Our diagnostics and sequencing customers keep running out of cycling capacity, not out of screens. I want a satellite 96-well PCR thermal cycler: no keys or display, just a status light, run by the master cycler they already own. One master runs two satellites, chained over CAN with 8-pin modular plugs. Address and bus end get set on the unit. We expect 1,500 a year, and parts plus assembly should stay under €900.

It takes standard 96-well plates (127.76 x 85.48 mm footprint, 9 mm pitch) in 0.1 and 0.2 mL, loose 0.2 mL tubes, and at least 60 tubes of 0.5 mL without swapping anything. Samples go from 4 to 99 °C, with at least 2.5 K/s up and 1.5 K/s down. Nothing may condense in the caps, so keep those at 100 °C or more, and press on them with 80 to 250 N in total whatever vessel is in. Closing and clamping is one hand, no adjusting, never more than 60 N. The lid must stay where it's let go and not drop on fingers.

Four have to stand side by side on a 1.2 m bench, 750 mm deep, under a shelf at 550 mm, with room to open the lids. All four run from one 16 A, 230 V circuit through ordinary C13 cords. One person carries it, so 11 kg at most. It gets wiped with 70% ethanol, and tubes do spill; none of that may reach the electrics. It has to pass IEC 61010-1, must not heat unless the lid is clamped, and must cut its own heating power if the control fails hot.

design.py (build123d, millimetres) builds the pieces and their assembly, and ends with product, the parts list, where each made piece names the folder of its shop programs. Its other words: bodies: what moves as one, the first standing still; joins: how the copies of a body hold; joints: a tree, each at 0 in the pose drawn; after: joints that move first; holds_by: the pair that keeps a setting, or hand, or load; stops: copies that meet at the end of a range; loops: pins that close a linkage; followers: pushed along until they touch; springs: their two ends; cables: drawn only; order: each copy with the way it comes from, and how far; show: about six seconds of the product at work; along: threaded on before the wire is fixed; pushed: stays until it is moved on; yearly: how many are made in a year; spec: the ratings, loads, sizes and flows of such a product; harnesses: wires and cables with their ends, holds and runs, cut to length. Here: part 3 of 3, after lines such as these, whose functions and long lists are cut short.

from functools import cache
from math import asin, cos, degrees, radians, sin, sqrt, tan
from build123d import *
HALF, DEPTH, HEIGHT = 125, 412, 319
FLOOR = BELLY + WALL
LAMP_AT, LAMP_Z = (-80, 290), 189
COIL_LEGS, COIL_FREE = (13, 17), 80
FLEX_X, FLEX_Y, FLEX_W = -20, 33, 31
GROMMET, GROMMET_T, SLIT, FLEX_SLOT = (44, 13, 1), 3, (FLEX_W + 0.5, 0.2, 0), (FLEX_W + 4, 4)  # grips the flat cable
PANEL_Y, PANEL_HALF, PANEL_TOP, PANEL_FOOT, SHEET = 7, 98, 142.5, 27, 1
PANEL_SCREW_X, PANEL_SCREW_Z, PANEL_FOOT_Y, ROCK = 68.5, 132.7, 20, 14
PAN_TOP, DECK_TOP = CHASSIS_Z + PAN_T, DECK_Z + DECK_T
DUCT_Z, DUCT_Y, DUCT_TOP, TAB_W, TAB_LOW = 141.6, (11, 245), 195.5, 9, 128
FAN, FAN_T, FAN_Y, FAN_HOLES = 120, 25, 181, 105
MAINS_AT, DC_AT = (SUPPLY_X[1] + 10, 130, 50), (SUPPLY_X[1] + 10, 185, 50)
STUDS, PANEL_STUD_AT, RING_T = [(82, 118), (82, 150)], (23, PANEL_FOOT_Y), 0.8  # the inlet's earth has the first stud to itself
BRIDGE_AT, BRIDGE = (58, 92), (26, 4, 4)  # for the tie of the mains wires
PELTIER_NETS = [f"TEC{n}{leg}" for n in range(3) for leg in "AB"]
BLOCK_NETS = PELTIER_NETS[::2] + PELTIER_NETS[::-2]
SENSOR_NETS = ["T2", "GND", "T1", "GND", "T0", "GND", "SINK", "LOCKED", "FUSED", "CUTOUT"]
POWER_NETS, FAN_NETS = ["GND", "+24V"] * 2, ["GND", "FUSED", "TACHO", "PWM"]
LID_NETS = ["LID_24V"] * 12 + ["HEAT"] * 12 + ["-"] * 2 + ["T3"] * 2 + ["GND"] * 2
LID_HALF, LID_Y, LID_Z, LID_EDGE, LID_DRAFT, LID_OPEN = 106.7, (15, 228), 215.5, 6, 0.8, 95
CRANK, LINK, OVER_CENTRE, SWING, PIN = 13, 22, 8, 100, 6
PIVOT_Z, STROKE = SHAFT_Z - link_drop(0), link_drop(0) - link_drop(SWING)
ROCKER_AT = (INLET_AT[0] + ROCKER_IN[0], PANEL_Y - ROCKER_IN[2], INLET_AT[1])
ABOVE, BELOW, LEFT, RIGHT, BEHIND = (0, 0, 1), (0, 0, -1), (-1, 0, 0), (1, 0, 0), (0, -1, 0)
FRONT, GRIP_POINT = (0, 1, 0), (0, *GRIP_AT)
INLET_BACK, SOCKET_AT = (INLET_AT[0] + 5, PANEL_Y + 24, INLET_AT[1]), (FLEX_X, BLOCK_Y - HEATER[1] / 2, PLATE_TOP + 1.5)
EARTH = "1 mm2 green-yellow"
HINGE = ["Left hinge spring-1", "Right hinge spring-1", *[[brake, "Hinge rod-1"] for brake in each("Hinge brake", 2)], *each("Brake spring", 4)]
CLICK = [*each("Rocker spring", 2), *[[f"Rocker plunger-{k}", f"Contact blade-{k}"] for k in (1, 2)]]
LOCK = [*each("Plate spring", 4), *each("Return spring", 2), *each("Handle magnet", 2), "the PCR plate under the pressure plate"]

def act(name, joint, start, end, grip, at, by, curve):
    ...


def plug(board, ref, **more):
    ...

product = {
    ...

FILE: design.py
    "harnesses": [
        {"name": "Mains", "after": "Chassis screw-1",
         "ends": {"inlet": {"on": "Mains inlet-1", "by": "spade 4.8", "at": INLET_BACK, "out": FRONT, "row": ABOVE, "pitch": 7},
                  "supply": {"on": "Power supply-1", "by": "ferrule", "at": MAINS_AT, "out": RIGHT, "row": FRONT, "pitch": 7},
                  **{name: {"on": f"Earth stud-{k}", "by": "ring M4", "at": (*at, PAN_TOP + RING_T), "out": LEFT, "row": ABOVE} for k, name, at in zip((1, 2), ("earth", "bond"), STUDS)},
                  "panel": {"on": "Earth stud-3", "by": "ring M4", "at": (*PANEL_STUD_AT, FLOOR + SHEET + RING_T), "out": RIGHT, "row": ABOVE}},
         "holds": {"tie": {"tie": "Chassis-1", "at": (*BRIDGE_AT, PAN_TOP + BRIDGE[2] + 3), "along": FRONT}},
         "runs": [{"via": ["inlet", 100, "tie", 62, "supply"], "cover": "sleeve"}, ["panel", 125, "tie"], ["tie", 38, "earth"], ["tie", 105, "bond"]],
         "wires": [["L", "inlet.1", "supply.1", "1 mm2 brown", 3], ["N", "inlet.3", "supply.2", "1 mm2 blue", 3],
                   ["PE", "inlet.2", "earth.1", EARTH], ["PE", "bond.1", "panel.1", EARTH], ["PE", "bond.1", "supply.3", EARTH]]},
        {"name": "24 V", "after": "Chassis screw-1",
         "ends": {"supply": {"on": "Power supply-1", "by": "ferrule", "at": DC_AT, "out": RIGHT, "row": FRONT, "pitch": 7}, "board": plug("Controller", "J1", after="Deck screw-1")},
         "runs": [{"via": ["supply", 105, "board"], "cover": "braid"}],
         "wires": [[net, f"supply.{pin}", f"board.{k}", "AWG14 silicone " + ("red", "black")[k % 2], 12] for k, pin, net in zip((1, 2, 3, 4), (1, 3, 2, 4), POWER_NETS)]},
        {"name": "Peltier", "after": "Duct screw-4", "runs": [["board", 85, "block"]],
         "ends": {"board": plug("Controller", "J2", keyed="label"), "block": plug("Block", "J1", keyed="label", after="Block board-1")},
         "wires": [[net, f"board.{k}", f"block.{BLOCK_NETS.index(net) + 1}", "AWG18 " + ("black", "red")[k % 2], 6.5] for k, net in enumerate(PELTIER_NETS, 1)]},
        {"name": "Sensors", "after": "Duct screw-4", "ends": {"board": plug("Controller", "J6"), "block": plug("Block", "J2", after="Block board-1")},
         "runs": [{"via": ["board", 95, "block"], "cover": "twisted"}],
         "wires": [[net, f"board.{k}", f"block.{k}", "AWG26 " + ("black", "white")[k % 2], 0.04 if k > 8 else 0.001] for k, net in enumerate(SENSOR_NETS, 1)]},
        {"name": "Fan", "after": "Board screw-1",
         "ends": {"fan": {"on": "Fan-1", "by": "lead", "at": (-25, FAN_Y - FAN / 2, DUCT_Z - 5), "out": BEHIND, "row": RIGHT}, "board": plug("Controller", "J4")},
         "runs": [["fan", 50, "board"]],
         "wires": [[net, f"fan.{k}", f"board.{k}", f"AWG24 {colour}", 0.2 * (k < 3)] for k, net, colour in zip((1, 2, 3, 4), FAN_NETS, ("black", "red", "yellow", "blue"))]},
        {"name": "Lamp", "after": "Housing screw-1",
         "ends": {"lamp": {"on": "Status lamp-1", "by": "solder", "at": (*LAMP_AT, LAMP_Z - 4), "out": BELOW, "row": RIGHT, "pitch": 2.5, "after": "Status lamp-1"}, "board": plug("Controller", "J9")},
         "runs": [{"via": ["lamp", 310, "board"], "cover": "twisted"}],
         "wires": [["LAMP", "lamp.1", "board.1", "AWG26 green", 0.005], ["GND", "lamp.2", "board.2", "AWG26 black", 0.005]]},
        {"name": "Lid", "after": "Hinge rod-1",
         "ends": {"board": plug("Controller", "J3", by="FFC 30"), "heater": {"on": "Lid heater-1", "by": "FFC 30", "at": SOCKET_AT, "out": BEHIND, "row": RIGHT, "after": "Lid heater-1"}},
         "holds": {"slot": {"by": "Grommet-1", "at": (FLEX_X, FLEX_Y, DECK_TOP + GROMMET_T / 2), "along": ABOVE, "row": RIGHT}},
         "runs": [["board", 100, "slot", 105, (FLEX_X, FLEX_Y + 12, 242), "heater"]],
         "cables": [{"kind": "brown FFC 30-way 1.0 pitch", "from": "board", "to": "heater",  # an etched polyimide flex
                     "cores": [[net, str(k), str(k), "brown", 0.35 * (k <= 24)] for k, net in enumerate(LID_NETS, 1) if net != "-"]}]}],
    "spec": {
        "size": (2 * HALF, DEPTH, HEIGHT), "grams": 9200, "volts": 230, "watts": 700, "hot": {"Block-1": 99, "Lid heater-1": 110},
        "range_c": (4, 99), "meets": ["water", "ethanol"], "mates": [["Block-1", "tube 0.2 hole"], ["Block-1", "pitch 9"]],
        "work": [{"drive": "handle", "by": "hand", "out": "carrier", "travel": STROKE, "newtons": 135}],
        "acts": [
            act("rocker switch on", "rocker", 0, -ROCK, "Rocker-1", (ROCKER_AT[0], PANEL_Y - 4, ROCKER_AT[2] + 7), CLICK, [(0, 5), (-8, 3.5), (-9, -1), (-ROCK, -2)]),
            act("unlock the lid", "handle", 0, SWING, "Handle grip-1", GRIP_POINT, LOCK, [(0, 10), (OVER_CENTRE, 5), (30, -6), (58, -12), (62, -3), (95, -1.5), (SWING, -12)]),
            act("open the lid", "lid", 0, LID_OPEN, "Handle grip-1", GRIP_POINT, HINGE, [(0, 9.5), (30, 8), (45, 6.5), (COIL_FREE, 3), (LID_OPEN, 1)]),
            {"act": "plate in nest", "mate": "96-well PCR plate", "hold": "Base-1", "by": ["the cones of the wells"], "curve": [(0, 0), (9, 0.5), (10, 5)], "source": "usual values"},
            act("close the lid", "lid", LID_OPEN, 0, "Handle grip-1", GRIP_POINT, HINGE, [(LID_OPEN, 10), (70, 7), (50, 4.5), (30, 2.5), (0, 0.5)]),
            act("lock the lid on the plate", "handle", SWING, 0, "Handle grip-1", GRIP_POINT, LOCK, [(SWING, 14), (95, 3), (62, 6), (58, 18), (40, 17), (OVER_CENTRE, 3), (0, -1.5)])]},
    "show": [
        {"move": {"handle": SWING, "lid": 0}, "seconds": 1}, {"move": {"lid": LID_OPEN}, "seconds": 1.6}, {"move": {"lid": 0}, "seconds": 1.6},
        {"move": {"handle": 0, "lid": 0}, "seconds": 1}, {"move": {"rocker": -ROCK}, "seconds": 0.5}, {"light": True, "seconds": 1}],
}
